Hand-over note after the visit to the water-plant builder

They need a lug butterfly valve with a gearbox and handwheel, to shut off and throttle cooling and process water in DN150 lines. We expect about 4,000 a year. It is a middle-priced product: price counts, but a leaking valve costs them more.

**Pipework**
- Fits between EN 1092 PN16 DN150 flanges: 8 x M20 on 240 mm, straddling the centre lines, flange diameter 285 mm. Installed length 56 mm (EN 558 series 20).
- Either pipe can be taken away while the shut valve holds pressure in the other.
- Tight both ways at 16 bar. Seat test 17.6 bar, shell test 24 bar.
- Water 2 to 70 °C, air -20 to +40 °C. Some valves stand outdoors and get hosed down, so the gearbox must reach IP65.

**Room**
- Measured from the pipe's axis: at most 350 mm up, 170 mm down and 220 mm to the handwheel's side.
- At most 18 kg, as one fitter lifts it into place.

**Working it**
- Clockwise shuts. At most 100 N at the wheel's rim at full pressure.
- At most 12 turns a stroke, but at least 10 seconds at a brisk 40 turns a minute, because they have had water hammer.
- The disc stays where it is left, at any opening, without a lock.
- People will heave on the wheel at the end of the stroke; 200 N at the rim must do no damage.
- Both end positions can be reset on site by at least 3 degrees either way.
- The opening can be read from above to about 10 degrees, and the disc's direction still shows with the gearbox off.

**Later automation**
- They own actuators that must fit in the gearbox's stead: ISO 5211 F07, four 9 mm holes on 70 mm at 45 degrees, a 55 mm spigot recess 3 mm deep, and a 17 mm square stem standing 19 mm.

The designer's answer:

**What 16 bar does to a 150 mm disc**

I start with the shut disc. On a 75 mm seat radius, 1.6 MPa gives 1.6 × π × 75² = 28 kN, so 14 kN goes into the shaft at each end. This sizes the shafts, bushes and gearbox.

A single through shaft is the obvious layout. But I want the disc only 24 mm thick, since it stands in the flow, and a 22 mm shaft through it would leave 1 mm of skin on each side. So I use two stub shafts. Each enters a hub of the disc with flats 17 by 18 mm. The oblong shape lets the upper shaft fit only in line with the disc, so a slot in the stem's top shows the disc's direction when the gearbox is off.

The load sits about 63 mm from the pipe axis, in the middle of the drive. The nearest bush is centred at 92 mm. Bending there is 14.1 kN × 29 mm = 410 Nm, or about 390 MPa in a 22 mm shaft. The 17.6 bar seat test makes it 430 MPa, so the 420 stainless must be hardened and tempered to a yield of 600 MPa.

The lower bushes are centred 20.5 mm apart, so the inner one takes 14.1 × 49.5 / 20.5 = 34 kN. Over 22 × 20 mm that is 77 MPa, and a PTFE-lined bronze bush bears about 140 MPa at this slow motion. Moving the outer bush 25 mm further down would cut the load to 23 kN, but the bottom plug would then reach 175 mm and the brief allows 170. I accept the high pressure and keep the plug's head at 150 mm.

**Body and rubber**

A continuous tapped rim out to 285 mm would add about 6 kg to a valve of about 14 kg and break the 18 kg limit. I use eight separate lugs, 45 mm thick and tapped M20 right through, so each flange's bolts get 22.5 mm of thread. The body is ductile iron, sand cast with its parting in the mid plane, 2 degrees of draft and 3 mm of stock on machined faces. The seat is turned and the shaft bore drilled in line. Epoxy protects the iron, with the fits masked.

Rubber bonded to the iron would scrap the body when the seat wears. Instead an EPDM liner, compression moulded, wraps a ribbed tongue in the bore. Its lips stand 1.5 mm proud on each side and serve as flange gaskets. The flanges draw up to the iron at 56 mm.

The disc's edge presses 0.8 mm into the seat. The hub ends press 1 mm into flats on the liner, so they seal at every angle. The liner's shaft holes are 21.4 mm on 21.95 mm shafts, and an NBR O-ring backs up each shaft. The disc is investment cast in 316, because its curved faces and rounded edge then need only the crest cut and a polish.

At the top, a 4 mm brass plate with a slot sits in a neck of the upper shaft. It holds back the 0.6 kN that 16 bar puts on the shaft's end, with or without the gearbox. The F07 face stands at 200 mm. A mounting bolt drawn out downwards then still clears the pipe flange's rim by 17 mm.

**A gear that holds still**

Bush friction is about 40 Nm, and with the seat I estimate 75 to 90 Nm in all. I design the drive for 135 Nm, to free a valve that has stood for months.

A single-start worm on a 37-tooth wheel gives 9.25 turns for 90 degrees, or 14 seconds at 40 turns a minute. Two starts would halve that to 7 seconds and raise the lead angle from 4.8 to 9.6 degrees, at which greased metal slips back. With one start the gear locks as long as friction stays above about 0.08. I expect 0.1, so the margin is modest.

At that friction the torque gain is about 15 after bearing losses. So 90 Nm needs 6 Nm at the wheel, or 72 N at an 83 mm radius. A 250 mm wheel would be lighter to turn, but on an axis 230 mm up it would reach 355 mm.

The worm wheel turns only a quarter, so I make a segment. Its two flanks meet M8 stop screws in the housing's back wall, and a heave on the handwheel ends there and not in the valve's shaft. A 200 N pull gives 200 × 0.083 × 15 = 250 Nm. That is 6.7 kN on the teeth and 10.6 kN on a screw 23.5 mm off the axis.

The segment is sand-cast GJS-600 with a throat cut to the worm, so that contact runs along lines. The worm is case-hardened 16MnCr5 between two needle thrust bearings. Its 12 mm shaft runs in a brass bush on the wheel side and a blind brass cap at the far end.

Housing and cover are die-cast A380 with walls of about 3.5 mm, powder coated. Dies need a steady volume, and 4,000 a year provides it. The handwheel is pressed from 2.5 mm steel with a rolled rim and welded to a turned hub. A yellow moulded cap turns with the segment over a dial with ticks every 10 degrees.

I buy the wrapped bushes, thrust bearings, O-rings, the M33 plug and its copper ring, dowels, pins, thread seals and screws.

**Putting it together**

The bushes go into the coated body from outside, with an O-ring between the outer two of each bore. The liner is folded in and greased with silicone, and the disc pushed in. Then come the lower shaft and plug, and the upper shaft with its plate.

In the gearbox, bush and cap are pressed in first. Segment and worm go down together, followed by the thrust bearings. The input shaft slides through and is pinned to the worm. Stop screws, dowels, grease, gasket, cover and indicator follow. The gearbox is bolted on from below, the handwheel pinned and the stops set.

**Against the brief**

- Flanges and 56 mm length: met over the iron. The free liner measures 59 mm, so the fitter must spread the pipes further than that.
- One pipe removed: the bolting allows it. With no flange on the open side only the tongue holds the liner, so this is to be tested at pressure.
- Tightness at 16 and 17.6 bar: to be tested. Seat squeeze trades directly against torque.
- Shell at 24 bar: hoop stress in the ring is about 10 MPa; to be tested.
- Temperatures: the rubbers suit, EPDM from about -40 to 120 °C and NBR from about -30 to 100 °C. The grease's grade for -20 °C is still to be set.
- IP65: to be tested. Every opening has a seal or a press fit. The cover rests on a 0.5 mm NBR gasket, drawn squeezed by 0.05 mm, which leaves the segment 0.25 mm of end play. Rubber may give more, so the squeeze is to be measured.
- Room: met, with 313 mm up, 150 mm down and 197 mm to the side.
- Mass: met by estimate, about 14 kg.
- Clockwise shuts: met, by a left-hand worm.
- Rim force of 100 N: 72 N by calculation, but missed with 108 N at the 135 Nm of a valve that has stood for months. That needs a wheel of about 200 mm, for 90 N and 330 mm up; the valve torque is to be tested.
- Turns and time: met, 9.25 turns and 14 seconds.
- Stays put: to be tested under vibration.
- 200 N against a stop: missed by estimate. This is the weakest spot. I estimate 780 MPa of contact pressure on the unhardened segment, which starts to yield under the surface at about 620, and 240 MPa at its tooth roots against a yield of 370. The teeth must be hardened, and the loads worked out again for the larger wheel.
- End positions: met, 5 degrees either way, which is 2.1 mm of screw travel.
- Reading the opening: met, with 10 degree ticks and the stem's slot.
- F07 and 17 mm square: met, with four 9 mm holes on 70 mm at 45 degrees, a 55 mm recess 3 mm deep and a stem standing 19 mm.
- Price: not costed.

design.py (build123d, millimetres) builds the pieces and their assembly, and ends with product, the parts list, where each made piece names the folder of its shop programs. Its other words: bodies: what moves as one, the first standing still; joins: how the copies of a body hold; joints: a tree, each at 0 in the pose drawn; stops: copies that meet at the end of a range; couples: gears, screws, belts and cables; order: each copy with the way it comes from, and how far; show: about six seconds of the product at work; stands: false if it is held, hung or bolted down; mounted: what a wall, door or bench holds; yearly: how many are made in a year; spec: the ratings, loads, sizes and flows of such a product; fills: oil, gas, sand, potting or vacuum in a vessel, not drawn. Part 1 of 2:

FILE: design.py
"""Lug butterfly valve DN150 PN16 with a 37:1 worm gearbox and handwheel."""
from math import asin, atan2, cos, degrees, hypot, pi, radians, sin, sqrt, tan

from build123d import *


# Body. The pipe runs along y and the stem along z; heights count from the pipe's axis.
AXIS_Z, OPENING = 150, 22  # the axis above the floor; degrees that the disc stands open
FACE_TO_FACE = 56  # EN 558 series 20, over the iron, to which the pipe flanges are drawn up
BOLT_R, LUGS, LUG_THREAD, LUG_PITCH = 120, 8, 20, 2.5  # EN 1092 PN16 DN150: 8 x M20, in lugs in place of a full rim
LUG_R, LUG_W, LUG_BLEND, RING_R = 20, 45, 4.5, 106.5
TONGUE_R, TONGUE_W, RIB_R, RIB_W = 85, 44, 82, 30  # the liner's seat; the rib carries the bushes up to the rubber
NECK_X, NECK_Y, NECK_FRONT, NECK_SIDE = 25, 20, 11, 8
PAD_W, PAD_TOP, WEB_W, WEB_TOP, WEB_BOTTOM = 35, 156, 20, 125, -120
TOP_Z, FLANGE_T, FLANGE_R, FLANGE_FLAT, NECK_COLLAR_R = 200, 10, 44, 41, 27
NOTCH_R, NOTCH_X = 6, 47
F07_R, F07_HOLE, F07_SPIGOT, F07_RECESS, SQUARE, STEM_UP = 35, 9, 55, 3, 17, 19  # ISO 5211 F07
BOSS_R, BOSS_Z = 23.5, -145
PLUG_D, PLUG_PITCH, PLUG_L, PLUG_HEAD, PLUG_H, SEAL_T = 33, 2, 16, 39, 5, 2  # DIN 908 M33x2, DIN 7603
PLUG_SEAT, PLUG_DEPTH = BOSS_Z + SEAL_T, 21
SAND_DRAFT, SAND_STOCK, SAND_BLEND = 2, 3, 2

# Liner, disc and shafts
LINER_R, MOUTH_R, SEAT_R, SEAT_W, FLAT_Z, FLAT_W, FLAT_LEAD = 100, 77.5, 75, 16, 73, 36, 1.5
CROWN_R, CROWN, LIP_ROOT_R = 92, 1.5, 95  # the flanges press each lip's crown flat, into the room left at the lip's root
MOUTH_Y, LIP_Y = FACE_TO_FACE / 2 - 0.5, FACE_TO_FACE / 2 - 1.5
SQUEEZE, HUB_SQUEEZE, GRIP = 0.8, 1, 0.6  # of the edge into the seat, the hubs into the flats, the liner's holes on the shafts
DISC_R, HUB_END = SEAT_R + SQUEEZE, FLAT_Z + HUB_SQUEEZE
DISC_T, EDGE_T, HUB_R, HUB_NOSE, BLEND_R = 24, 5, 16.5, 57, 20  # the lens's thickness
EDGE_R, WAX_STOCK = 2.4, 0.5  # edge and hubs are cast round, and only their crest is cut to size
SHAFT_D, SHAFT_END, SOCKET_END, PLAY = 22, 52, 51, 0.05
SHAFT_R, DRIVE_R, SHOULDER = (SHAFT_D - PLAY) / 2, 10.5, HUB_END + 0.5  # the drive ends are turned down to pass O-ring and liner
SOCKET, SOCKET_R, PILOT_D = SQUARE + PLAY, 1.5, 17
DRIVE_W, CHIP_ROOM = SQUARE + 1, 7  # the drive in the disc is oblong, so that the stem's slot can only lie along the disc
STEM_SLOT_W, STEM_SLOT_H, FLAT_CHAMFER = 3, 2, 1  # EN 593: the stem's end shows how the disc stands
BUSH_D, BUSH_L, SEAL_BUSH_L = 25, 20, 15  # wrapped bushes ISO 3547, lined with PTFE
RETAINER_D, RETAINER_T, RETAINER_X, RETAINER_SLOT, NECKED_D, RETAINER_PLAY = 48, 4, 18, 19, 18, 0.25
RETAINER_Z = TOP_Z - F07_RECESS - RETAINER_T
GROOVE_W, GROOVE_H, LEAD_IN = 2.7, 1.6, 1  # for O-rings of 2 mm cord, which enter their bores at 30 degrees
LEAD_IN_R = LEAD_IN * tan(radians(30))
GLAND_W = 3  # each shaft's O-ring lies between two bushes and seals on the body's bore
UPPER_SEAL_Z, LOWER_SEAL_Z = RETAINER_Z - 1 - SEAL_BUSH_L - GLAND_W / 2, -RIB_R - BUSH_L - GLAND_W / 2
LOWER_END = BOSS_Z + PLUG_L + 0.4

# Worm gear. The worm is left-handed, so that the wheel shuts the valve clockwise.
MODULE, TEETH, PRESSURE_ANGLE, BACKLASH, WORM_D = 2, 37, 20, 0.25, 24
LEAD_ANGLE = asin(MODULE / WORM_D)
LEAD = pi * MODULE / cos(LEAD_ANGLE)
PITCH_R = TEETH * LEAD / (2 * pi)
WHEEL_RIM_R, THROAT_R = PITCH_R + 1.5 * MODULE, WORM_D / 2 - MODULE  # the throat is a hollow about the worm's axis
WORM_Y, WORM_Z = -(PITCH_R + WORM_D / 2), 30  # heights count from the gearbox's foot
WORM_L, THREAD_L, WORM_COLLAR_D, WORM_PIN_X = 34, 20, 18.8, -13  # pinned at the far end, where the shaft bends least
THRUST_D, THRUST_T, END_PLAY = 26, 5.75, 0.1  # needle cage AXK 1226, washer LS 1226 to the worm, AS 1226 to the wall
THRUST_X = WORM_L / 2 + THRUST_T + END_PLAY
FACE_W, ROOT_ROUND, FLANK, JOURNAL_D, COLLAR_D, BAND_R, FLANK_R = 16, 0.9, 10.5, 34, 39, 20, 4.5  # the segment

# Gearbox
CASE_R, CASE_BACK, SIDE_ANGLE, BACK_R, CASE_FRONT, FRONT_X, FRONT_R = 45, 41, 8, 6.5, -70, 33, 4
SEAM_Z, BELLY_Z, BELLY_R, RIB_AT, CASE_RIB_R = 43, 12, 10, (32.5, -30), 4.5
WALL, FLOOR, TROUGH_X, DIE_DRAFT, DIE_STOCK = 3.5, 4, 22, 2, 0.5
PARTING = SEAM_Z + DIE_STOCK
BEARING_Z, BEARING_R, MOUNT_Z, MOUNT_R, SPIGOT_H = 14, 21, 20.5, 8, 2.5
STOP_X, STOP_Z, STOP_L, STOP_WALL, STOP_SEAT, SPOT_D, STOP_SEAL_T = 23.5, 26, 45, 29, 40, 17, 1.6
GASKET_T, GASKET_GAP = 0.5, 0.45
COVER_Z, COVER_H, DIAL_R, DIAL_H, SCREW_BOSS_R = SEAM_Z + GASKET_GAP, 10, 33, 2, 5.5
TICK_STEP, PLATE_W, PLATE_L, PLATE_Y = 10, 36, 26, -53
COVER_SCREWS = [(side * x, y) for x, y in ((27, -63.5), (32.5, 34)) for side in (1, -1)]
CORINGS = [  # pockets that keep the walls even: x, y, length, width, from z, to z
    *[(side * x, *rest) for x, *rest in ((25.8, 34.3, 19, 5.2, -1, 18.5), (32, 34, 4.5, 3.8, 18, 27)) for side in (1, -1)],
    (21.5, 34.5, 11, 5.2, PARTING, 33), (-27.5, -36.5, 4.2, 4, PARTING, 35)]
END_CORING_AT, END_CORING_L, END_CORING_W, END_CORING_Z, SLEEVE_BOSS_D = (27.5, -49.5), 29, 4, 26, 24  # under the end walls, round the bushes' bosses
DOWELS = [(28.5, -37), (-22.5, 34.5)]  # they carry the upper journal's load
DOWEL_D, DOWEL_L, DOWEL_IN, DOWEL_DEPTH, DOWEL_PRESS = 5, 14, 6.5, 7.5, 0.02
MOUNTS = [(F07_R * cos(radians(a)), F07_R * sin(radians(a))) for a in range(45, 360, 90)]
SEGMENT_Z0, SEGMENT_Z1 = 2, COVER_Z + COVER_H + DIAL_H + 0.5
COLLAR_Z0, COLLAR_Z1, HUB_SEALS = BEARING_Z + 0.05, COVER_Z - 0.2, (8, 49)
INDICATOR_R, INDICATOR_H, PLASTIC_WALL = 27.5, 8.5, 2
CRUSH_R, CRUSH = 0.7, 0.15  # the ribs that grip in the segment's socket
KEY_W, KEY_H, KEY_L = 2, 3, 28  # a slot in the segment's top and a rib in the indicator, both along the disc
INPUT_D, INPUT_X0, INPUT_X1, PIN_D, PIN_SINK = 12, -30.5, 185, 4, 5.5
THRUST_SEATS, THRUST_CORNER = [(33, 21), (26, 16.5)], 3.5  # milled from above in two steps: width and floor
SLEEVE_D, SLEEVE_X0, SLEEVE_X1, PRESS = 18, THRUST_X + 0.3, 31.5, 0.03  # bush and cap are pressed in up to their flanges
SLEEVE_GROOVE_D, SLEEVE_GROOVE_W, SLEEVE_GROOVE_X = 14.4, 2, 28  # for an O-ring 12 x 1.5
CAP_D, CAP_T, CAP_SEAT_D, SLEEVE_FLANGE_T = 20, 1.5, 21, 3

# Handwheel
WHEEL_X, WHEEL_R, RIM_R, RIM_Z, SHEET, SPOKES, SPOKE_W, SPOKE_TURN = 181, 83, 9, 7, 2.5, 4, 14, -20
CUP_R, CUP_SLOPE, DISH, CURL, WINDOW_R0, WINDOW_R1 = 15, 4, 12, 160, 21, 56
BEAD_R, BEAD_H, BEAD_START, BEAD_L = 6.5, 4.5, 28, 29
WHEEL_HUB_D, WHEEL_HUB_L = 24, 29
WHEEL_SPIGOT_D, WHEEL_SPIGOT_L, WHEEL_PIN = 18, 5, 10

UP, DOWN = (Align.CENTER, Align.CENTER, Align.MIN), (Align.CENTER, Align.CENTER, Align.MAX)


def polar(r, angle):
    return r * cos(radians(angle)), r * sin(radians(angle))


def rod(d, z0, z1):
    return Pos(0, 0, min(z0, z1)) * Solid.make_cylinder(d / 2, abs(z1 - z0))


def turned(*points):
    """The solid of an (r, z) outline about z."""
    with BuildPart() as part:
        with BuildSketch(Plane.XZ):
            Polygon(*points, align=None)
        revolve()
    return part.part


def ring(bore, outside, length):
    return turned((bore / 2, 0), (outside / 2, 0), (outside / 2, length), (bore / 2, length))


def capsule(r, length):
    with BuildPart() as part:
        with BuildSketch(Plane.XZ):
            SlotCenterPoint((0, length / 2), (0, 0), 2 * r)
            split(bisect_by=Plane.YZ)
        revolve()
    return part.part


def drilled(d, depth):
    """A blind hole from z = 0 down, with the point of a 140 degree drill."""
    return turned((0, 0), (0, -depth - d / 2 * tan(radians(20))), (d / 2, -depth), (d / 2, 0))


def drafted(sketch, z0, z1, angle):
    """A sketch drawn from z0 to z1, narrowing by the angle."""
    with BuildPart() as part:
        extrude(Pos(0, 0, z0) * sketch, z1 - z0, dir=(0, 0, 1))
        draft(part.faces().filter_by(Plane.XY, reverse=True), Plane((0, 0, z0), z_dir=(0, 0, z1 - z0)), angle)
    return part.part


def lead_in(d):
    """The chamfer at the mouth of a bore that runs from z = 0 down."""
    return turned((0, 0), (0, -2 * LEAD_IN), (d / 2 - LEAD_IN_R, -2 * LEAD_IN), (d / 2 + LEAD_IN_R, 0))


def seal_groove(d, z):
    """The (r, z) corners of an O-ring groove in a shaft, upward."""
    return [(d / 2, z - GROOVE_W / 2), (d / 2 - GROOVE_H, z - GROOVE_W / 2), (d / 2 - GROOVE_H, z + GROOVE_W / 2), (d / 2, z + GROOVE_W / 2)]


def body_casting():
    """The body as cast, parted at y = 0, with stock on the faces that are machined."""
    lean = tan(radians(SAND_DRAFT))
    face, top, under, bottom = FACE_TO_FACE / 2 + SAND_STOCK, TOP_Z + SAND_STOCK, TOP_Z - FLANGE_T - SAND_STOCK, BOSS_Z - SAND_STOCK
    with BuildSketch() as eye:
        SlotCenterPoint((BOLT_R - 15, 0), (BOLT_R, 0), 2 * LUG_R)
    with BuildPart() as lug:
        add(drafted(eye.sketch, 0, LUG_W / 2, SAND_DRAFT))
        fillet(lug.faces().sort_by(Axis.Z)[-1].edges(), 2.5)
    with BuildPart() as star:
        Cone(RING_R, RING_R - face * lean, face, align=UP)
        with PolarLocations(0, LUGS, 180 / LUGS):
            add(lug.part)
        fillet([e for e in star.edges() if 0.1 < (e @ 0.5).Z < LUG_W / 2 + 0.1 and abs((e @ 0.5).Y) > 1 and all(hypot(v.X, v.Y) < RING_R + 0.1 for v in e.vertices())], LUG_BLEND)
    with BuildPart() as boss:
        add(rod(2 * BOSS_R, bottom, -TONGUE_R))
        split(bisect_by=Plane((0, 0, bottom), z_dir=(0, lean, 1)))
        split(bisect_by=Plane.XZ)
    with BuildPart() as casting:
        add(Rot(90) * star.part)
        add(boss.part)
        fillet(casting.edges(Select.NEW).filter_by(GeomType.BSPLINE), SAND_BLEND)
        with BuildSketch(Plane.XZ):  # webs from the nearest lugs to neck and boss
            with Locations((0, (WEB_TOP + WEB_BOTTOM) / 2)):
                Rectangle(90, WEB_TOP - WEB_BOTTOM)
        extrude(amount=WEB_W / 2, taper=SAND_DRAFT)
        with BuildSketch(Plane.XY.offset(TONGUE_R)) as neck:
            side = [(NECK_FRONT, -NECK_Y), (NECK_X, -NECK_SIDE), (NECK_X + NECK_SIDE * lean, 0)]
            Polygon(*side, *[(-x, y) for x, y in side[::-1]], align=None)
            fillet(neck.vertices().group_by(Axis.Y)[1], 5)
        extrude(amount=TOP_Z - FLANGE_T - TONGUE_R)
        with BuildSketch(Plane.XZ):  # label pad
            Rectangle(PAD_W, PAD_TOP, align=(Align.CENTER, Align.MIN))
        extrude(amount=NECK_Y, taper=SAND_DRAFT)
        with BuildSketch(Plane.XZ.offset(NECK_Y)):  # sunk label field
            with Locations((0, 140)):
                Rectangle(24, 28)
            with Locations((0, 164)):
                Rectangle(11, 26)
        extrude(amount=-1, taper=20, mode=Mode.SUBTRACT)
        with BuildSketch(Plane.YZ):  # top flange
            Polygon((0, under), (0, top), (-FLANGE_FLAT, top - FLANGE_FLAT * lean), (-FLANGE_FLAT, under + FLANGE_FLAT * lean), align=None)
        add(extrude(amount=FLANGE_R, both=True, mode=Mode.PRIVATE) & rod(2 * FLANGE_R, under, top))
        fillet([e for e in casting.edges(Select.NEW) if e.center().Y < -0.1], SAND_BLEND)
        with BuildSketch(Plane.XZ.offset(FLANGE_FLAT)):  # and its label field
            with Locations((0, TOP_Z - FLANGE_T / 2)):
                Rectangle(26, 7)
        extrude(amount=-0.7, taper=20, mode=Mode.SUBTRACT)
        with BuildSketch() as bore:
            step = -TONGUE_W / 2 - SAND_STOCK
            Polygon((0, 0), (0, -face - 1), (LINER_R - SAND_STOCK, -face - 1), (LINER_R - SAND_STOCK - 1, step), (RIB_R - SAND_STOCK + 1, step), (RIB_R - SAND_STOCK, 0), align=None)
            fillet(bore.vertices().group_by(Axis.Y)[1], 3)
        revolve(axis=Axis.Y, mode=Mode.SUBTRACT)
        mirror(about=Plane.XZ)
    return casting.part


def make_body():
    seat = [(RIB_R, RIB_W / 2), (TONGUE_R, RIB_W / 2), (TONGUE_R, TONGUE_W / 2), (LINER_R, TONGUE_W / 2), (LINER_R, FACE_TO_FACE / 2), (RING_R + 1, FACE_TO_FACE / 2), (RING_R + 1, FACE_TO_FACE), (0, FACE_TO_FACE)]
    under = TOP_Z - FLANGE_T
    with BuildPart() as body:
        add(body_casting())
        add(Rot(90) * turned(*[(r, -y) for r, y in seat[::-1]], *seat), mode=Mode.SUBTRACT)
        with BuildSketch(Plane.XZ):
            with PolarLocations(BOLT_R, LUGS, 180 / LUGS):
                Circle(LUG_THREAD / 2)
        extrude(amount=LUG_W, both=True, mode=Mode.SUBTRACT)
        add(Pos(0, 0, under - 5) * ring(2 * NECK_COLLAR_R, 3 * FLANGE_R, 5), mode=Mode.SUBTRACT)
        add([rod(3 * FLANGE_R, TOP_Z, TOP_Z + 5), rod(F07_SPIGOT, TOP_Z - F07_RECESS, TOP_Z), rod(RETAINER_D + 1, RETAINER_Z, TOP_Z)], mode=Mode.SUBTRACT)
        with BuildSketch(Plane.XY.offset(under)):
            with Locations(*MOUNTS):
                Circle(F07_HOLE / 2)
            with GridLocations(2 * NOTCH_X, 0, 2, 1):
                Circle(NOTCH_R)
        extrude(amount=FLANGE_T, mode=Mode.SUBTRACT)
        with Locations((RETAINER_X, 0, RETAINER_Z), (-RETAINER_X, 0, RETAINER_Z)):
            add(drilled(4, 11), mode=Mode.SUBTRACT)
        add([rod(BUSH_D, BOSS_Z, TOP_Z), rod(PLUG_D, BOSS_Z, PLUG_SEAT + PLUG_DEPTH)], mode=Mode.SUBTRACT)
        add([at * lead_in(BUSH_D) for at in (Pos(0, 0, RETAINER_Z), Pos(0, 0, PLUG_SEAT + PLUG_DEPTH) * Rot(180))], mode=Mode.SUBTRACT)
        add([rod(PLUG_HEAD + 1, BOSS_Z, PLUG_SEAT), rod(2 * BOSS_R + 2, BOSS_Z - 5, BOSS_Z)], mode=Mode.SUBTRACT)
    return body.part


def liner_bore():
    """The waterway: the seat, a lead-in on each side, and a flat for each hub, which has its lead-ins too."""
    half = [(SEAT_R, SEAT_W / 2), (MOUTH_R, MOUTH_Y), (0, MOUTH_Y)]
    with BuildPart() as bore:
        add(Rot(90) * turned(*[(r, -y) for r, y in half[::-1]], *half))
        with BuildSketch(Plane.YZ):
            Polygon((0, 0), (MOUTH_Y, 0), (MOUTH_Y, FLAT_Z + FLAT_LEAD), (FLAT_W / 2, FLAT_Z), (0, FLAT_Z), align=None)
            mirror(about=Plane.XZ)
            mirror(about=Plane.YZ)
        extrude(amount=LINER_R, both=True, mode=Mode.INTERSECT)
    return bore.part


def make_liner():
    """Free: its lips stand proud of the iron until the pipe flanges squeeze them."""
    crown = (CROWN_R, FACE_TO_FACE / 2 + CROWN)
    with BuildPart() as liner:
        with BuildSketch():
            with BuildLine():
                Polyline((LINER_R, LIP_Y), (LINER_R, LIP_Y - 0.5), (LIP_ROOT_R, TONGUE_W / 2), (TONGUE_R, TONGUE_W / 2), (TONGUE_R, RIB_W / 2), (RIB_R, RIB_W / 2),
                         (RIB_R, 0), (0, 0), (0, MOUTH_Y), (MOUTH_R + 2, MOUTH_Y))
                Spline((MOUTH_R + 2, MOUTH_Y), crown, tangents=((1, 0), (1, 0)))
                TangentArc(crown, (LINER_R, LIP_Y), tangent=(1, 0))
            make_face()
            mirror(about=Plane.XZ)
        revolve(axis=Axis.Y)
        add([liner_bore(), rod(SHAFT_D - GRIP, -LINER_R, LINER_R)], mode=Mode.SUBTRACT)
    return liner.part


def disc_casting():
    """A lens with a blended hub at each pole, cut from a ball and rounded all along its edge."""
    out, ball = DISC_R + 35, DISC_R + WAX_STOCK
    with BuildPart() as disc:
        with BuildSketch():
            with BuildLine():
                Spline((0, DISC_T / 2), (38, DISC_T / 2 - 2.3), (DISC_R, EDGE_T / 2), (out, EDGE_T / 2 - 1), tangents=((1, 0), (1, 0)))
                Polyline((out, EDGE_T / 2 - 1), (out, -HUB_R - 1), (0, -HUB_R - 1), (0, DISC_T / 2))
            make_face()
        revolve(axis=Axis.Y)
        add(Pos(0, 0, HUB_NOSE) * Rot(0, 0, -90) * capsule(HUB_R, 30))
        fillet([e for e in disc.edges(Select.NEW) if e.geom_type == GeomType.BSPLINE], BLEND_R)
        Sphere(ball, rotation=(90, 0, -90), mode=Mode.INTERSECT)
        fillet([e for e in disc.edges() if (e @ 0.5).length > ball - 0.01 and min((e @ 0).Y, (e @ 1).Y) > 0], EDGE_R)
        Box(2 * out, 2 * HUB_R, out, align=(Align.CENTER, Align.MIN, Align.MIN), mode=Mode.INTERSECT)
        mirror(about=Plane.XY)
        mirror(about=Plane.XZ)
    return disc.part


def make_disc():
    with BuildPart() as socket:
        with BuildSketch(Plane.XY.offset(SOCKET_END)):
            RectangleRounded(SOCKET, DRIVE_W + PLAY, SOCKET_R)
        extrude(amount=HUB_END - SOCKET_END)
        add(Pos(0, 0, HUB_END) * drilled(DRIVE_W, HUB_END - SOCKET_END + CHIP_ROOM))
    with BuildPart() as disc:
        add(disc_casting())
        Cylinder(DISC_R, 4 * HUB_R, rotation=(90, 0, 0), mode=Mode.INTERSECT)
        Box(4 * DISC_R, 4 * HUB_R, 2 * HUB_END, mode=Mode.INTERSECT)
        add([socket.part, Rot(180) * socket.part], mode=Mode.SUBTRACT)
    return disc.part


def flats(width, length):
    """What is milled off a shaft from its end at z = 0 down: four flats, each with a lead-in."""
    with BuildPart() as waste:
        Cylinder(SHAFT_D, length, align=DOWN)
        with BuildPart(mode=Mode.SUBTRACT) as drive:
            Box(SQUARE - PLAY, width - PLAY, length, align=DOWN)
            chamfer(drive.edges().group_by(Axis.Z)[-1], FLAT_CHAMFER)
    return waste.part


DRIVE_END = [(DRIVE_R - 1, SHAFT_END), (DRIVE_R, SHAFT_END + 2), (DRIVE_R, SHOULDER), (SHAFT_R, SHOULDER + LEAD_IN)]
DRIVE_L, SQUARE_L = SHOULDER - SHAFT_END, STEM_UP - 1


def make_upper_shaft():
    r, top = SHAFT_R, TOP_Z + STEM_UP
    z0, z1 = RETAINER_Z - RETAINER_PLAY, RETAINER_Z + RETAINER_T + RETAINER_PLAY
    with BuildPart() as shaft:
        add(turned((0, SHAFT_END), *DRIVE_END, (r, z0), (NECKED_D / 2, z0), (NECKED_D / 2, z1), (r, z1), (r, top - 1), (r - 1, top), (0, top)))
        add([Pos(0, 0, SHAFT_END) * Rot(180) * flats(DRIVE_W, DRIVE_L), Pos(0, 0, top) * flats(SQUARE, SQUARE_L)], mode=Mode.SUBTRACT)
        with Locations((0, 0, top)):
            Box(SHAFT_D, STEM_SLOT_W, STEM_SLOT_H, align=DOWN, mode=Mode.SUBTRACT)
    return shaft.part


def make_lower_shaft():
    r = SHAFT_R
    with BuildPart() as shaft:
        add(turned((0, -SHAFT_END), *[(x, -z) for x, z in DRIVE_END], (r, LOWER_END + 1), (r - 1, LOWER_END), (0, LOWER_END)))
        add(Pos(0, 0, -SHAFT_END) * flats(DRIVE_W, DRIVE_L), mode=Mode.SUBTRACT)
        add(Pos(0, 0, LOWER_END) * Rot(180) * drilled(8, 16), mode=Mode.SUBTRACT)  # M8 for a puller
    return shaft.part


def sleeve_outline(flange):
    """The outside of the input bush and the bore cap; z counts from the middle of the worm."""
    r = (SLEEVE_D + PRESS) / 2
    return [(r - 0.3, SLEEVE_X0), (r, SLEEVE_X0 + 1), (r, SLEEVE_X1), (CAP_D / 2, SLEEVE_X1), (CAP_D / 2, SLEEVE_X1 + flange)]


SLEEVE_MOUTH = [(INPUT_D / 2, SLEEVE_X0 + 0.3), (INPUT_D / 2 + 0.3, SLEEVE_X0)]
CAP_FLOOR = -INPUT_X0 + 0.7


def make_input_bush():
    with BuildPart() as bush:
        add(turned(*sleeve_outline(SLEEVE_FLANGE_T), (INPUT_D / 2, SLEEVE_X1 + SLEEVE_FLANGE_T), *SLEEVE_MOUTH))
        add(rod(SLEEVE_GROOVE_D, SLEEVE_GROOVE_X, SLEEVE_GROOVE_X + SLEEVE_GROOVE_W), mode=Mode.SUBTRACT)
    return bush.part


def make_bore_cap():
    """A blind bush: it carries the shaft's far end and shuts the bore."""
    return turned(*sleeve_outline(CAP_T), (0, SLEEVE_X1 + CAP_T), (0, CAP_FLOOR), (INPUT_D / 2, CAP_FLOOR), *SLEEVE_MOUTH)


def retainer_outline():
    with BuildSketch() as outline:
        Circle(RETAINER_D / 2)
        SlotCenterPoint((0, RETAINER_D / 2), (0, 0), RETAINER_SLOT, mode=Mode.SUBTRACT)
        fillet([v for v in outline.vertices() if v.Y > 1 and abs(v.X) < RETAINER_X], 2)
    return outline.sketch


def make_retainer():
    with BuildPart() as retainer:
        extrude(retainer_outline(), RETAINER_T)
        with Locations((RETAINER_X, 0, RETAINER_T), (-RETAINER_X, 0, RETAINER_T)):
            CounterSinkHole(4.5 / 2, 9 / 2, counter_sink_angle=90)
    return retainer.part


def case_plan(inset=0, box=True):
    """The gearbox's outline at the seam: the drum and its square back, and the worm's box."""
    r, y = CASE_R - inset, CASE_BACK - inset
    x = (r - y * sin(radians(SIDE_ANGLE))) / cos(radians(SIDE_ANGLE))
    with BuildSketch() as plan:
        with BuildLine():
            drum = CenterArc((0, 0), r, 180 - SIDE_ANGLE, 180 + 2 * SIDE_ANGLE)
            FilletPolyline(drum @ 1, (x, y), (-x, y), drum @ 0, radius=BACK_R - inset)
        make_face()
        if box:
            RectangleRounded(2 * (FRONT_X - inset), -CASE_FRONT - inset, max(FRONT_R - inset, 1.5), align=(Align.CENTER, Align.MAX))
            fillet([v for v in plan.vertices() if -r < v.Y < -r / 2], 2 + inset)
    return plan.sketch


def worm_box(inside):
    """The box round the worm with its rounded belly, or the trough in it."""
    half, front, bottom, corner = (TROUGH_X, CASE_FRONT + WALL, BELLY_Z + 3, 1.5) if inside else (FRONT_X, CASE_FRONT, BELLY_Z, FRONT_R)
    with BuildSketch() as plan:
        Rectangle(2 * half, -front, align=(Align.CENTER, Align.MAX))
    with BuildPart() as box:
        add(drafted(plan.sketch, PARTING, bottom, DIE_DRAFT))
        fillet(box.faces().sort_by(Axis.Z)[0].edges().sort_by(Axis.Y)[0], BELLY_R - inside)
        fillet([e for e in box.edges() if abs(e.center().X) > half - 2 and e.center().Y < -1 and e.center().Z < SEAM_Z], corner)
    return box.part


def housing_room():
    """The room in the housing, as the die's core forms it."""
    with BuildSketch() as plan:
        add(case_plan(WALL + 2, box=False))
        with Locations(*[(side * (STOP_X + 12.5), STOP_WALL - 2) for side in (1, -1)]):  # walls for the stop screws
            RectangleRounded(47, 20, 4, align=(Align.CENTER, Align.MIN), mode=Mode.SUBTRACT)
        offset(amount=2)
    with BuildSketch() as boss:  # for a mounting bolt, run into the wall
        SlotCenterToCenter(10, 2 * MOUNT_R)
    with BuildPart() as room:
        add(drafted(plan.sketch, PARTING, FLOOR, DIE_DRAFT))
        Cone(BEARING_R + 0.5, BEARING_R, BEARING_Z + DIE_STOCK, align=UP, mode=Mode.SUBTRACT)
        fillet(room.faces().sort_by(Axis.Z)[0].edges(), 1)
        add(worm_box(WALL))
        with PolarLocations(F07_R + 5, 4, 45):  # the front two stand whole in the trough, so that their threads stay blind
            add(drafted(boss.sketch, 0, MOUNT_Z, DIE_DRAFT), mode=Mode.SUBTRACT)
    return room.part


def housing_casting():
    with BuildSketch() as slot:
        SlotOverall(END_CORING_L, END_CORING_W, rotation=90)
    with BuildPart() as end_coring:
        add(Pos(END_CORING_AT) * drafted(slot.sketch, BELLY_Z - 1, END_CORING_Z, DIE_DRAFT))
        add(along_worm(rod(SLEEVE_BOSS_D, 0, FRONT_X)), mode=Mode.SUBTRACT)
        mirror(about=Plane.YZ)
    with BuildPart() as casting:
        add(drafted(case_plan(box=False), PARTING, -DIE_STOCK, DIE_DRAFT))
        add(worm_box(0))
        for side in (1, -1):
            with Locations((side * RIB_AT[0], RIB_AT[1], -DIE_STOCK)):
                Cone(CASE_RIB_R - 1, CASE_RIB_R, SEAM_Z + 2 * DIE_STOCK, align=UP)
        Cone(F07_SPIGOT / 2 + DIE_STOCK, F07_SPIGOT / 2 + 2 * DIE_STOCK, SPIGOT_H, align=DOWN)
        add([housing_room(), end_coring.part], mode=Mode.SUBTRACT)
        for x, y, length, width, z0, z1 in CORINGS:
            with BuildSketch(mode=Mode.PRIVATE) as pocket:
                SlotOverall(length, width)
            add(Pos(x, y) * drafted(pocket.sketch, z0, z1, DIE_DRAFT), mode=Mode.SUBTRACT)
    return casting.part


def along_worm(shape):
    """Lays a shape's z along the worm's axis, in the gearbox."""
    return Pos(0, WORM_Y, WORM_Z) * Rot(0, 90) * shape


def make_housing():
    with BuildPart() as housing:
        add(housing_casting())
        add([rod(200, SEAM_Z, SEAM_Z + 1), Pos(0, 0, -SPIGOT_H) * ring(F07_SPIGOT - 2 * PLAY, 200, SPIGOT_H)], mode=Mode.SUBTRACT)
        add([rod(JOURNAL_D, -SPIGOT_H, BEARING_Z), rod(2 * BEARING_R + 2, BEARING_Z, BEARING_Z + 1), Pos(0, 0, BEARING_Z) * lead_in(JOURNAL_D)], mode=Mode.SUBTRACT)
        add([along_worm(rod(SLEEVE_D, -CASE_R, CASE_R)), *[along_worm(rod(CAP_SEAT_D, side * SLEEVE_X1, side * CASE_R)) for side in (1, -1)]], mode=Mode.SUBTRACT)
        for width, floor in THRUST_SEATS:
            with BuildSketch(Plane.XY.offset(floor)):
                with Locations((0, WORM_Y)):
                    RectangleRounded(2 * THRUST_X, width, THRUST_CORNER)
            extrude(amount=SEAM_Z - floor, mode=Mode.SUBTRACT)
        with Locations(*MOUNTS):
            add(Rot(180) * drilled(8, 17.5), mode=Mode.SUBTRACT)
        with Locations(*[(x, y, SEAM_Z) for x, y in COVER_SCREWS]):
            add(drilled(4, 12), mode=Mode.SUBTRACT)
        with Locations(*[(x, y, SEAM_Z) for x, y in DOWELS]):
            add(drilled(DOWEL_D - DOWEL_PRESS, DOWEL_DEPTH), mode=Mode.SUBTRACT)
        with Locations(*[Pos(x, STOP_SEAT, STOP_Z) * Rot(-90) for x in (STOP_X, -STOP_X)]):
            add([rod(SPOT_D, 0, 2), rod(8, STOP_WALL - STOP_SEAT - 2, 0)], mode=Mode.SUBTRACT)
    return housing.part


def cover_opening():
    """Inside the cover's rim, clear of the bosses for screws and dowels."""
    with BuildSketch() as opening:
        add(case_plan(WALL + 2))
        with Locations(*COVER_SCREWS):
            Circle(SCREW_BOSS_R + 2, mode=Mode.SUBTRACT)
        with Locations(*DOWELS):
            Circle(DOWEL_D / 2 + 3.2 + 2, mode=Mode.SUBTRACT)
        offset(amount=2)
    return opening.sketch


def make_gasket():
    with BuildPart() as gasket:
        with BuildSketch():
            add(case_plan())
            add(cover_opening(), mode=Mode.SUBTRACT)
            with Locations(*COVER_SCREWS):
                Circle(4.5 / 2, mode=Mode.SUBTRACT)
            with Locations(*DOWELS):
                Circle(DOWEL_D / 2, mode=Mode.SUBTRACT)
        extrude(amount=GASKET_T)
    return gasket.part


def cover_casting():
    ceiling = COVER_H - WALL
    with BuildPart() as hollow:
        add(drafted(cover_opening(), -DIE_STOCK, ceiling, 2 * DIE_DRAFT))
        add(turned((0, -1), (BEARING_R, -1), (BEARING_R + 0.6, COVER_H), (0, COVER_H)), mode=Mode.SUBTRACT)
        fillet(hollow.faces().sort_by(Axis.Z)[-1].edges(), 1)
    with BuildPart() as casting:
        add(drafted(case_plan(), -DIE_STOCK, COVER_H, DIE_DRAFT))
        fillet(casting.faces().sort_by(Axis.Z)[-1].edges(), 1.2)
        with Locations((0, 0, COVER_H)):
            Cone(DIAL_R, DIAL_R - 0.5, DIAL_H, align=UP)
        fillet(casting.edges().filter_by(GeomType.CIRCLE).filter_by(lambda e: abs(e.radius - DIAL_R) < 0.01), 0.5)
        with BuildSketch(Plane.XY.offset(COVER_H + DIAL_H)):  # the scale, with bold ticks for shut and open
            with PolarLocations(INDICATOR_R + 2.2, 360 // TICK_STEP):
                Rectangle(3, 1)
            with PolarLocations(INDICATOR_R + 2.2, 4):
                Rectangle(4, 1.8)
        extrude(amount=-0.5, taper=20, mode=Mode.SUBTRACT)
        with BuildSketch(Plane.XY.offset(COVER_H)):  # sunk field for the rating plate
            with Locations((0, PLATE_Y)):
                RectangleRounded(PLATE_W, PLATE_L, 1.5)
        extrude(amount=-0.5, taper=20, mode=Mode.SUBTRACT)
        add(hollow.part, mode=Mode.SUBTRACT)
    return casting.part


def make_cover():
    with BuildPart() as cover:
        add(cover_casting())
        add([rod(200, -1, 0), rod(JOURNAL_D, 0, COVER_H + DIAL_H), Rot(180) * lead_in(JOURNAL_D)], mode=Mode.SUBTRACT)
        with Locations(*DOWELS):
            add(Rot(180) * drilled(DOWEL_D + PLAY, DOWEL_DEPTH), mode=Mode.SUBTRACT)
        with Locations(*[(x, y, COVER_H) for x, y in COVER_SCREWS]):
            CounterSinkHole(4.5 / 2, 9 / 2, counter_sink_angle=90)
    return cover.part


def segment_plan(grow=0):
    """A quadrant and its hub, as they stand when the valve is shut."""
    with BuildSketch() as plan:
        Circle(WHEEL_RIM_R + grow)
        with Locations((FLANK + grow, FLANK + grow)):
            Rectangle(100, 100, align=Align.MAX, mode=Mode.INTERSECT)
        Circle(BAND_R + grow)
        fillet([v for v in plan.vertices() if abs(hypot(v.X, v.Y) - BAND_R - grow) < 0.01 and min(v.X, v.Y) < 0], FLANK_R)
    return plan.sketch


def flank_point(side, out, z):
    """The point of a tooth that meets the worm's flank at the height z, so far out from the worm's axis. There the worm acts as a rack on the wheel."""
    r, x, rise, lean = hypot(out, z), -WORM_Y - out, LEAD / (2 * pi), tan(radians(PRESSURE_ANGLE))
    y = side * (LEAD / 4 + BACKLASH / 2 - (r - WORM_D / 2) * lean) - rise * atan2(z, out)
    meets = (PITCH_R - x) / (side * lean * out / r - rise * z / r ** 2)
    return Vector(x, meets, z).rotate(Axis.Z, degrees((y - meets) / PITCH_R))


def tooth_gap():
    """The room that the worm sweeps between two teeth, about the x axis at the middle of the face."""
    sections = []
    for z in [(FACE_W + 1) * n / 6 for n in range(-3, 4)]:
        tip = sqrt((WORM_D / 2 + MODULE) ** 2 - z * z)
        outs = [tip + (-WORM_Y - WHEEL_RIM_R - tip) * n / 3 for n in range(4)]
        left, right = [Spline([flank_point(side, out, z) for out in outs]) for side in (1, -1)]
        floor = (left @ 0 + right @ 0) / 2 - (left % 0 + right % 0).normalized() * ROOT_ROUND
        root = Spline(left @ 0, floor, right @ 0, tangents=(-(left % 0), right % 0))
        sections.append(Wire([*left.edges(), *root.edges(), *right.edges(), *Line(right @ 1, left @ 1).edges()]))
    return Solid.make_loft(sections)


GAPS = [a for k in range(TEETH) if 160 < (a := (k + 0.5) * 360 / TEETH) < 290]


def make_segment():
    r, c = (JOURNAL_D - PLAY) / 2, COLLAR_D / 2
    gap = Pos(0, 0, WORM_Z) * tooth_gap()
    with BuildPart() as segment:
        extrude(Pos(0, 0, WORM_Z - FACE_W / 2) * segment_plan(), FACE_W)
        add(Pos(0, 0, WORM_Z) * Solid.make_torus(-WORM_Y, THROAT_R), mode=Mode.SUBTRACT)
        add([Rot(0, 0, a) * gap for a in GAPS], mode=Mode.SUBTRACT)
        add(turned((0, SEGMENT_Z0), (r - 0.5, SEGMENT_Z0), (r, SEGMENT_Z0 + 1.5), *seal_groove(2 * r, HUB_SEALS[0]), (r, COLLAR_Z0), (c, COLLAR_Z0),
                   (c, COLLAR_Z1), (r, COLLAR_Z1), *seal_groove(2 * r, HUB_SEALS[1]), (r, SEGMENT_Z1 - 1.5), (r - 0.5, SEGMENT_Z1), (0, SEGMENT_Z1)))
        with BuildSketch():
            RectangleRounded(SOCKET, SOCKET, SOCKET_R)
        extrude(amount=SEGMENT_Z1, mode=Mode.SUBTRACT)
        with Locations((0, 0, SEGMENT_Z1)):
            Box(JOURNAL_D, KEY_W, KEY_H, align=DOWN, mode=Mode.SUBTRACT)
    return segment.part


# Where the groove crosses the worm's +y side, so that it takes the nearest tooth
GROOVE_AT = ((OPENING - 270) * TEETH / 360 % 1) * LEAD


def worm_outline():
    c, tip, end, thread = WORM_COLLAR_D / 2, WORM_D / 2 + MODULE, WORM_L / 2, THREAD_L / 2
    half = [(tip, thread - 1.5), (c, thread), (c, end - 0.5), (c - 0.5, end)]
    return [(r, -z) for r, z in half[::-1]] + half


def make_worm():
    root, out = WORM_D / 2 - 1.25 * MODULE, WORM_D / 2 + MODULE + 0.2
    half = lambda r: LEAD / 4 + (r - WORM_D / 2) * tan(radians(PRESSURE_ANGLE))
    with BuildPart() as turn:
        with BuildSketch(Plane.XZ):
            Polygon((root, -half(root)), (out, -half(out)), (out, half(out)), (root, half(root)), align=None)
        sweep(path=Edge.make_helix(LEAD, LEAD, WORM_D / 2, lefthand=True), is_frenet=True)
    with BuildPart() as worm:
        add(turned((INPUT_D / 2, -WORM_L / 2), *worm_outline(), (INPUT_D / 2 + LEAD_IN_R, WORM_L / 2), (INPUT_D / 2, WORM_L / 2 - LEAD_IN)))
        for k in range(-3, 2):
            add(Pos(0, 0, GROOVE_AT + k * LEAD) * Rot(0, 0, 90) * turn.part, mode=Mode.SUBTRACT)
        with Locations((0, 0, WORM_PIN_X)):
            Cylinder(PIN_D / 2, 2 * WORM_D, rotation=(0, 90, 0), mode=Mode.SUBTRACT)
    return worm.part


INPUT_PINS = (WORM_PIN_X, WHEEL_X - WHEEL_HUB_L + WHEEL_PIN)


def make_input_shaft():
    r = (INPUT_D - PLAY) / 2
    with BuildPart() as shaft:
        add(turned((0, INPUT_X0), (r - LEAD_IN_R, INPUT_X0), (r, INPUT_X0 + LEAD_IN), (r, INPUT_X1 - LEAD_IN), (r - LEAD_IN_R, INPUT_X1), (0, INPUT_X1)))
        with Locations(*[(0, 0, z) for z in INPUT_PINS]):
            Cylinder(PIN_D / 2, 2 * INPUT_D, rotation=(0, 90, 0), mode=Mode.SUBTRACT)
        with Locations(*[Pos(side * r, 0, WORM_PIN_X) * Rot(0, side * 90) for side in (1, -1)]):  # this hole passes the O-ring on the way in
            Cone(0, PIN_SINK / 2, PIN_SINK / 2, align=DOWN, mode=Mode.SUBTRACT)
    return shaft.part


def wheel_shell(skirt=0):
    """The dished sheet with a bead for each spoke. Its rim is rolled in, or still hangs as a straight skirt."""
    centre, r = Vector(WHEEL_R - RIM_R, RIM_Z), RIM_R - SHEET / 2
    crest, outer = centre + polar(r, 90 + DISH), centre + (r, 0)
    dish = lambda x: crest.Y - (crest.X - x) * tan(radians(DISH))
    knee = CUP_R + CUP_SLOPE
    with BuildLine() as middle:
        FilletPolyline((0, SHEET / 2), (CUP_R, SHEET / 2), (knee, dish(knee)), crest, radius=3 * SHEET)
        if skirt:
            RadiusArc(crest, outer, r)
            Line(outer, outer - (0, skirt))
        else:
            ThreePointArc(crest, outer, centre + polar(r, -CURL))
    lying = Pos(BEAD_START, 0, dish(BEAD_START)) * Rot(0, 90 - DISH) * Pos(BEAD_H - BEAD_R) * Rot(0, 0, 180)
    under = turned((0, dish(0)), (crest.X, crest.Y), (crest.X, -RIM_R), (0, -RIM_R))
    with BuildPart() as shell:
        with BuildSketch(Plane.XZ):
            with BuildLine():
                faces = [middle.wire().offset_2d(SHEET / 2, side=side, closed=False) for side in (Side.LEFT, Side.RIGHT)]
                add(faces)
                for ends in zip(*[sorted((w @ 0, w @ 1), key=lambda p: p.X) for w in faces]):
                    Line(*ends)
            make_face()
        revolve()
        with PolarLocations(0, SPOKES):
            add(lying * capsule(BEAD_R, BEAD_L) & under)
            add(lying * capsule(BEAD_R - SHEET, BEAD_L), mode=Mode.SUBTRACT)
    return shell.part


def wheel_window():
    with BuildSketch() as window:
        Circle(WINDOW_R1)
        Circle(WINDOW_R0, mode=Mode.SUBTRACT)
        with Locations((SPOKE_W / 2, SPOKE_W / 2)):
            Rectangle(WHEEL_R, WHEEL_R, align=Align.MIN, mode=Mode.INTERSECT)
        fillet(window.vertices(), 3)
    return window.sketch


def make_handwheel(skirt=0):
    with BuildPart() as wheel:
        add(wheel_shell(skirt))
        with BuildSketch():
            Circle(WHEEL_SPIGOT_D / 2 + 0.1)
            with PolarLocations(0, SPOKES):
                add(wheel_window())
        extrude(amount=2 * RIM_R, both=True, mode=Mode.SUBTRACT)
    return wheel.part


def make_wheel_hub():
    r, s, b = WHEEL_HUB_D / 2, WHEEL_SPIGOT_D / 2, INPUT_D / 2
    with BuildPart() as hub:
        add(turned((b, -WHEEL_HUB_L), (r - 1, -WHEEL_HUB_L), (r, 1 - WHEEL_HUB_L), (r, 0), (s, 0), (s, WHEEL_SPIGOT_L), (b, WHEEL_SPIGOT_L)))
        with Locations((0, 0, WHEEL_PIN - WHEEL_HUB_L)):
            Cylinder(PIN_D / 2, 2 * WHEEL_HUB_D, rotation=(0, 90, 0), mode=Mode.SUBTRACT)
    return hub.part


def make_indicator():
    ceiling = INDICATOR_H - PLASTIC_WALL
    with BuildPart() as cap:
        Cone(INDICATOR_R, INDICATOR_R - 0.3, INDICATOR_H, align=UP)
        fillet(cap.edges().sort_by(Axis.Z)[-1], 4)
        offset(amount=-PLASTIC_WALL, openings=cap.faces().sort_by(Axis.Z)[0])
        with BuildSketch(Plane.XY.offset(INDICATOR_H)):  # the mark lies along the disc
            SlotOverall(2 * INDICATOR_R - 9, 1.8)
        extrude(amount=-0.6, taper=20, mode=Mode.SUBTRACT)
        with BuildSketch(Plane.XY.offset(ceiling)):  # a post that stands on the segment's hub
            RectangleRounded(SOCKET + 1.9, SOCKET + 1.9, 3)
        extrude(amount=-ceiling, taper=1)
        with BuildSketch():  # and grips in its socket by three ribs a side
            RectangleRounded(SOCKET - 0.2, SOCKET - 0.2, 2.5)
        extrude(amount=-7, taper=0.8)
        rib = turned((0, 0), (0, -6.5), (CRUSH_R - 0.35, -6.5), (CRUSH_R, -4), (CRUSH_R, 0))
        with PolarLocations(SOCKET / 2 + CRUSH - CRUSH_R, 4):
            with GridLocations(0, 4.5, 1, 3):
                add(rib)
        with BuildSketch(Plane.XY.offset(ceiling)):  # the key
            Rectangle(KEY_L, KEY_W - 0.3)
        extrude(amount=0.3 - ceiling - KEY_H, taper=0.8)
        with BuildSketch(Plane.XY.offset(-7)):
            RectangleRounded(SOCKET - 2.8, SOCKET - 2.8, 1.3)
        extrude(amount=ceiling + 7, taper=0.8, mode=Mode.SUBTRACT)
        fillet([e for e in cap.edges().filter_by_position(Axis.Z, ceiling - 0.01, ceiling + 0.01) if e.length < SOCKET and hypot(*tuple(e @ 0.5)[:2]) < SOCKET / 2], 0.6)
    return cap.part


# Bought parts
def make_plug():
    with BuildPart() as plug:
        add([rod(PLUG_HEAD, -PLUG_H, 0), rod(PLUG_D, 0, PLUG_L)])
        with BuildSketch(Plane.XY.offset(-PLUG_H)):
            RegularPolygon(17 / 2, 6, major_radius=False)
        extrude(amount=9, mode=Mode.SUBTRACT)
    return plug.part


def make_o_ring(inside, outside, cord):
    """As fitted, squeezed between two diameters."""
    return Torus((inside + outside) / 4, cord / 2)


def make_spring_pin(length):
    """As fitted; free, it is 0.4 to 0.6 over its hole. The slit is left off"""
    return Pos(0, 0, -length / 2) * ring(PIN_D - 1.6, PIN_D, length)


def hexagon(flats, height):
    with BuildPart() as part:
        with BuildSketch():
            RegularPolygon(flats / 2, 6, major_radius=False)
        extrude(amount=height)
    return part.part


def make_bolt():
    return hexagon(13, 5.3) + rod(8, -25, 0)


def make_nut():
    return hexagon(13, 6.8) - rod(8, 0, 6.8)


def make_countersunk(length):
    return turned((0, -length), (2, -length), (2, -2.48), (4.48, 0), (0, 0)) - Pos(0, 0, -1.8) * hexagon(2.5, 1.8)


def make_stop_screw():
    return turned((0, -STOP_L), (3.4, -STOP_L), (4, 0.6 - STOP_L), (4, 0), (0, 0)) - Pos(0, 0, -5) * hexagon(4, 5)

GEAR_Z = AXIS_Z + TOP_Z
INPUT_AT = [0, WORM_Y, GEAR_Z + WORM_Z]

if __name__ == "__main__":
    valve, gearbox, turn = Pos(0, 0, AXIS_Z), Pos(0, 0, GEAR_Z), Rot(0, 0, OPENING)
    line = Pos(*INPUT_AT) * Rot(0, 90)
    ends = [line, line * Rot(0, 180)]
    stops = [gearbox * Pos(x, 0, STOP_Z) * Rot(-90) for x in (-STOP_X, STOP_X)]
    bolts = [gearbox * Pos(x, y, -FLANGE_T) * Rot(180) for x, y in MOUNTS]
    shaft_bush, seal_bush, thrust_bearing = ring(SHAFT_D, BUSH_D, BUSH_L), ring(SHAFT_D, BUSH_D, SEAL_BUSH_L), ring(INPUT_D, THRUST_D, THRUST_T)
    shaft_seal, hub_seal = make_o_ring(SHAFT_D, BUSH_D, 2), make_o_ring(JOURNAL_D - 2 * GROOVE_H, JOURNAL_D, 2)
    input_seal = make_o_ring(INPUT_D, SLEEVE_GROOVE_D, 1.5)
    retainer_screw, cover_screw, stop_screw = make_countersunk(12), make_countersunk(20), make_stop_screw()
    bolt, washer, nut, dowel = make_bolt(), ring(8.1, 14.8, 2), make_nut(), rod(DOWEL_D, 0, DOWEL_L)  # the spring washer is drawn flat and unsplit
    thread_seal = ring(8, 14, STOP_SEAL_T)
    assembly = Compound(children=[
        valve * make_body(),  # Body-1
        valve * make_liner(),  # Liner-1
        valve * turn * make_disc(),  # Disc-1
        valve * turn * make_upper_shaft(),  # Upper shaft-1
        valve * turn * make_lower_shaft(),  # Lower shaft-1
        *[valve * Rot(a) * Pos(0, 0, RIB_R) * shaft_bush for a in (0, 180)],  # Shaft bush
        *[valve * Pos(0, 0, z) * Rot(a) * Pos(0, 0, GLAND_W / 2) * seal_bush for z, a in ((UPPER_SEAL_Z, 180), (UPPER_SEAL_Z, 0), (LOWER_SEAL_Z, 180))],  # Seal bush
        *[valve * Pos(0, 0, z) * shaft_seal for z in (UPPER_SEAL_Z, LOWER_SEAL_Z)],  # Shaft O-ring
        valve * Pos(0, 0, RETAINER_Z) * make_retainer(),  # Retainer-1
        *[valve * Pos(x, 0, RETAINER_Z + RETAINER_T) * retainer_screw for x in (RETAINER_X, -RETAINER_X)],  # Retainer screw
        valve * Pos(0, 0, BOSS_Z) * ring(PLUG_D + 0.3, PLUG_HEAD, SEAL_T),  # Plug washer-1
        valve * Pos(0, 0, BOSS_Z) * make_plug(),  # Plug-1
        gearbox * make_housing(),  # Gear housing-1
        gearbox * Pos(0, 0, COVER_Z - GASKET_T) * make_gasket(),  # Cover gasket-1
        gearbox * Pos(0, 0, COVER_Z) * make_cover(),  # Gear cover-1
        *[gearbox * Pos(x, y, COVER_Z + COVER_H) * cover_screw for x, y in COVER_SCREWS],  # Cover screw
        *[gearbox * Pos(x, y, SEAM_Z - DOWEL_IN) * dowel for x, y in DOWELS],  # Dowel
        gearbox * turn * make_segment(),  # Wheel segment-1
        *[gearbox * Pos(0, 0, z) * hub_seal for z in HUB_SEALS],  # Hub O-ring
        gearbox * turn * Pos(0, 0, SEGMENT_Z1) * make_indicator(),  # Indicator-1
        *[at * Pos(0, 0, FLANK + STOP_L) * stop_screw for at in stops],  # Stop screw
        *[at * Pos(0, 0, STOP_SEAT) * thread_seal for at in stops],  # Thread seal
        *[at * Pos(0, 0, STOP_SEAT + STOP_SEAL_T) * nut for at in stops],  # Lock nut
        line * make_worm(),  # Worm-1
        line * make_input_shaft(),  # Input shaft-1
        *[at * Pos(0, 0, THRUST_X - THRUST_T) * thrust_bearing for at in ends],  # Thrust bearing
        line * make_input_bush(),  # Input bush-1
        line * Pos(0, 0, SLEEVE_GROOVE_X + SLEEVE_GROOVE_W / 2) * input_seal,  # Input O-ring-1
        ends[1] * make_bore_cap(),  # Bore cap-1
        line * Pos(0, 0, INPUT_PINS[0]) * Rot(0, 90) * make_spring_pin(18),  # Worm pin-1
        line * Pos(0, 0, INPUT_PINS[1]) * Rot(0, 90) * make_spring_pin(24),  # Wheel pin-1
        line * Pos(0, 0, WHEEL_X) * make_wheel_hub(),  # Wheel hub-1
        line * Pos(0, 0, WHEEL_X) * Rot(0, 0, SPOKE_TURN) * make_handwheel(),  # Handwheel-1
        *[at * washer for at in bolts],  # Washer
        *[at * Pos(0, 0, 2) * bolt for at in bolts],  # Mounting bolt
    ])


STEEL = {"finish": "stainless steel", "material": "stainless steel 304"}
SHUT, OPEN = -OPENING, 90 - OPENING


def thread(d, pitch, start, end, male=False):
    return {"male": male, "d": d, "pitch": pitch, "from": list(start), "to": list(end)}


def copies(name, count):
    return [f"{name}-{n + 1}" for n in range(count)]


def put(names, way=None, travel=None):
    return {"put": names.split(", ") if isinstance(names, str) else names} | ({"from": way, "travel": travel} if way else {})


ABOVE, BELOW, FRONT, BACK, LEFT, RIGHT = [0, 0, 1], [0, 0, -1], [0, -1, 0], [0, 1, 0], [-1, 0, 0], [1, 0, 0]

product = {
    "name": "Lug butterfly valve DN150 PN16 with worm gearbox",
    "yearly": 4000,
    "pieces": {
        "Body": {"folder": "body", "material": "ductile iron", "finish": "#5a9fbb paint"},
        "Liner": {"folder": "liner", "material": "rubber EPDM", "finish": "black rubber"},
        "Disc": {"folder": "disc", "material": "stainless steel 316", "finish": "stainless steel"},
        "Upper shaft": {"folder": "upper_shaft", "material": "stainless steel 420", "finish": "stainless steel"},
        "Lower shaft": {"folder": "lower_shaft", "material": "stainless steel 420", "finish": "stainless steel"},
        "Retainer": {"folder": "retainer", "material": "brass C260", "finish": "brass"},
        "Gear housing": {"folder": "gear_housing", "material": "aluminium A380", "finish": "#38383b paint",
                         "threads": [thread(8, 1.25, (x, STOP_SEAT, STOP_Z), (x, STOP_WALL, STOP_Z)) for x in (STOP_X, -STOP_X)]},
        "Gear cover": {"folder": "gear_cover", "material": "aluminium A380", "finish": "#38383b paint"},
        "Cover gasket": {"folder": "cover_gasket", "material": "rubber NBR", "finish": "black rubber"},
        "Wheel segment": {"folder": "wheel_segment", "material": "ductile iron GJS-600", "finish": "cast iron"},  # it is phosphated
        "Worm": {"folder": "worm", "material": "case-hardening steel 16MnCr5", "finish": "steel"},
        "Input shaft": {"folder": "input_shaft", "material": "stainless steel 420", "finish": "stainless steel"},
        "Input bush": {"folder": "input_bush", "material": "brass C360", "finish": "brass"},
        "Indicator": {"folder": "indicator", "material": "ASA", "finish": "#fac800 plastic"},
        "Bore cap": {"folder": "bore_cap", "material": "brass C360", "finish": "#38383b paint"},
        "Handwheel": {"folder": "handwheel", "material": "steel DC01", "finish": "black paint"},
        "Wheel hub": {"folder": "wheel_hub", "material": "mild steel S235", "finish": "black paint"},
        "Plug": {"bought": "screw plug DIN 908 M33x2", **STEEL, "threads": [thread(PLUG_D, PLUG_PITCH, (0, 0, 0), (0, 0, PLUG_L), True)]},
        "Plug washer": {"bought": "sealing ring DIN 7603 A 33x39x2", "material": "copper", "finish": "copper"},
        "Shaft bush": {"bought": "wrapped bush ISO 3547 22x25x20, bronze lined with PTFE", "material": "phosphor bronze", "finish": "bronze"},
        "Seal bush": {"bought": "wrapped bush ISO 3547 22x25x15, bronze lined with PTFE", "material": "phosphor bronze", "finish": "bronze"},
        "Shaft O-ring": {"bought": "ORING 22x2", "material": "rubber NBR"},
        "Hub O-ring": {"bought": "ORING 30x2", "material": "rubber NBR"},
        "Input O-ring": {"bought": "ORING 12x1.5", "material": "rubber NBR"},
        "Thrust bearing": {"bought": "needle thrust bearing AXK 1226 with washers LS 1226 and AS 1226", "material": "bearing steel 100Cr6", "finish": "steel"},  # drawn as one ring
        "Worm pin": {"bought": "spring pin ISO 8752 4x18", "material": "spring steel", "finish": "blackened steel"},
        "Wheel pin": {"bought": "spring pin ISO 8752 4x24", "material": "stainless spring steel 301", "finish": "stainless steel"},
        "Retainer screw": {"bought": "ISO10642 M4x12", **STEEL},
        "Cover screw": {"bought": "ISO10642 M4x20", **STEEL},
        "Dowel": {"bought": "hardened dowel pin ISO 8734 5x14 C1", "material": "stainless steel 420", "finish": "stainless steel"},
        "Stop screw": {"bought": "ISO4026 M8x45", "material": "alloy steel 42CrMo4", "finish": "zinc steel"},
        "Thread seal": {"bought": "thread seal washer M8, 8x14x1.6, with a bonded NBR lip", **STEEL},  # steel and lip are one ring
        "Lock nut": {"bought": "ISO4032 M8", **STEEL},
        "Mounting bolt": {"bought": "ISO4017 M8x25", **STEEL},
        "Washer": {"bought": "spring lock washer DIN 127 B 8", **STEEL},
    },
    "bodies": {
        "frame": ["Body-1"],
        "stem": ["Disc-1", "Upper shaft-1", "Lower shaft-1", "Wheel segment-1", "Indicator-1", *copies("Hub O-ring", 2)],
        "input": ["Input shaft-1", "Worm-1", "Worm pin-1", "Wheel pin-1", "Wheel hub-1", "Handwheel-1"],
    },
    "joins": [
        *[[bush, "Body-1", "press"] for bush in copies("Shaft bush", 2) + copies("Seal bush", 3)],
        *[[bush, "Gear housing-1", "press"] for bush in ["Input bush-1", "Bore cap-1", *copies("Dowel", 2)]],
        ["Indicator-1", "Wheel segment-1", "press"],
        ["Worm pin-1", "Worm-1", "press"], ["Worm pin-1", "Input shaft-1", "press"],
        ["Wheel pin-1", "Wheel hub-1", "press"], ["Wheel pin-1", "Input shaft-1", "press"],
        ["Wheel hub-1", "Handwheel-1", "weld"],  # MIG fillet round the spigot; its bead is not drawn
    ],
    "joints": [
        {"name": "handwheel", "type": "hinge", "on": "frame", "moves": "input", "at": INPUT_AT, "axis": RIGHT, "range": [SHUT * TEETH, OPEN * TEETH]},
        {"name": "disc", "type": "hinge", "on": "frame", "moves": "stem", "at": [0, 0, AXIS_Z], "axis": ABOVE, "range": [SHUT, OPEN]},
    ],
    "couples": [{"follows": "disc", "drive": "handwheel", "ratio": 1 / TEETH, "between": ["Wheel segment-1", "Worm-1"]}],
    "stops": [  # each screw sets its end by 5 degrees either way
        {"joint": "disc", "at": SHUT, "between": ["Wheel segment-1", "Stop screw-1"]},
        {"joint": "disc", "at": OPEN, "between": ["Wheel segment-1", "Stop screw-2"]},
    ],
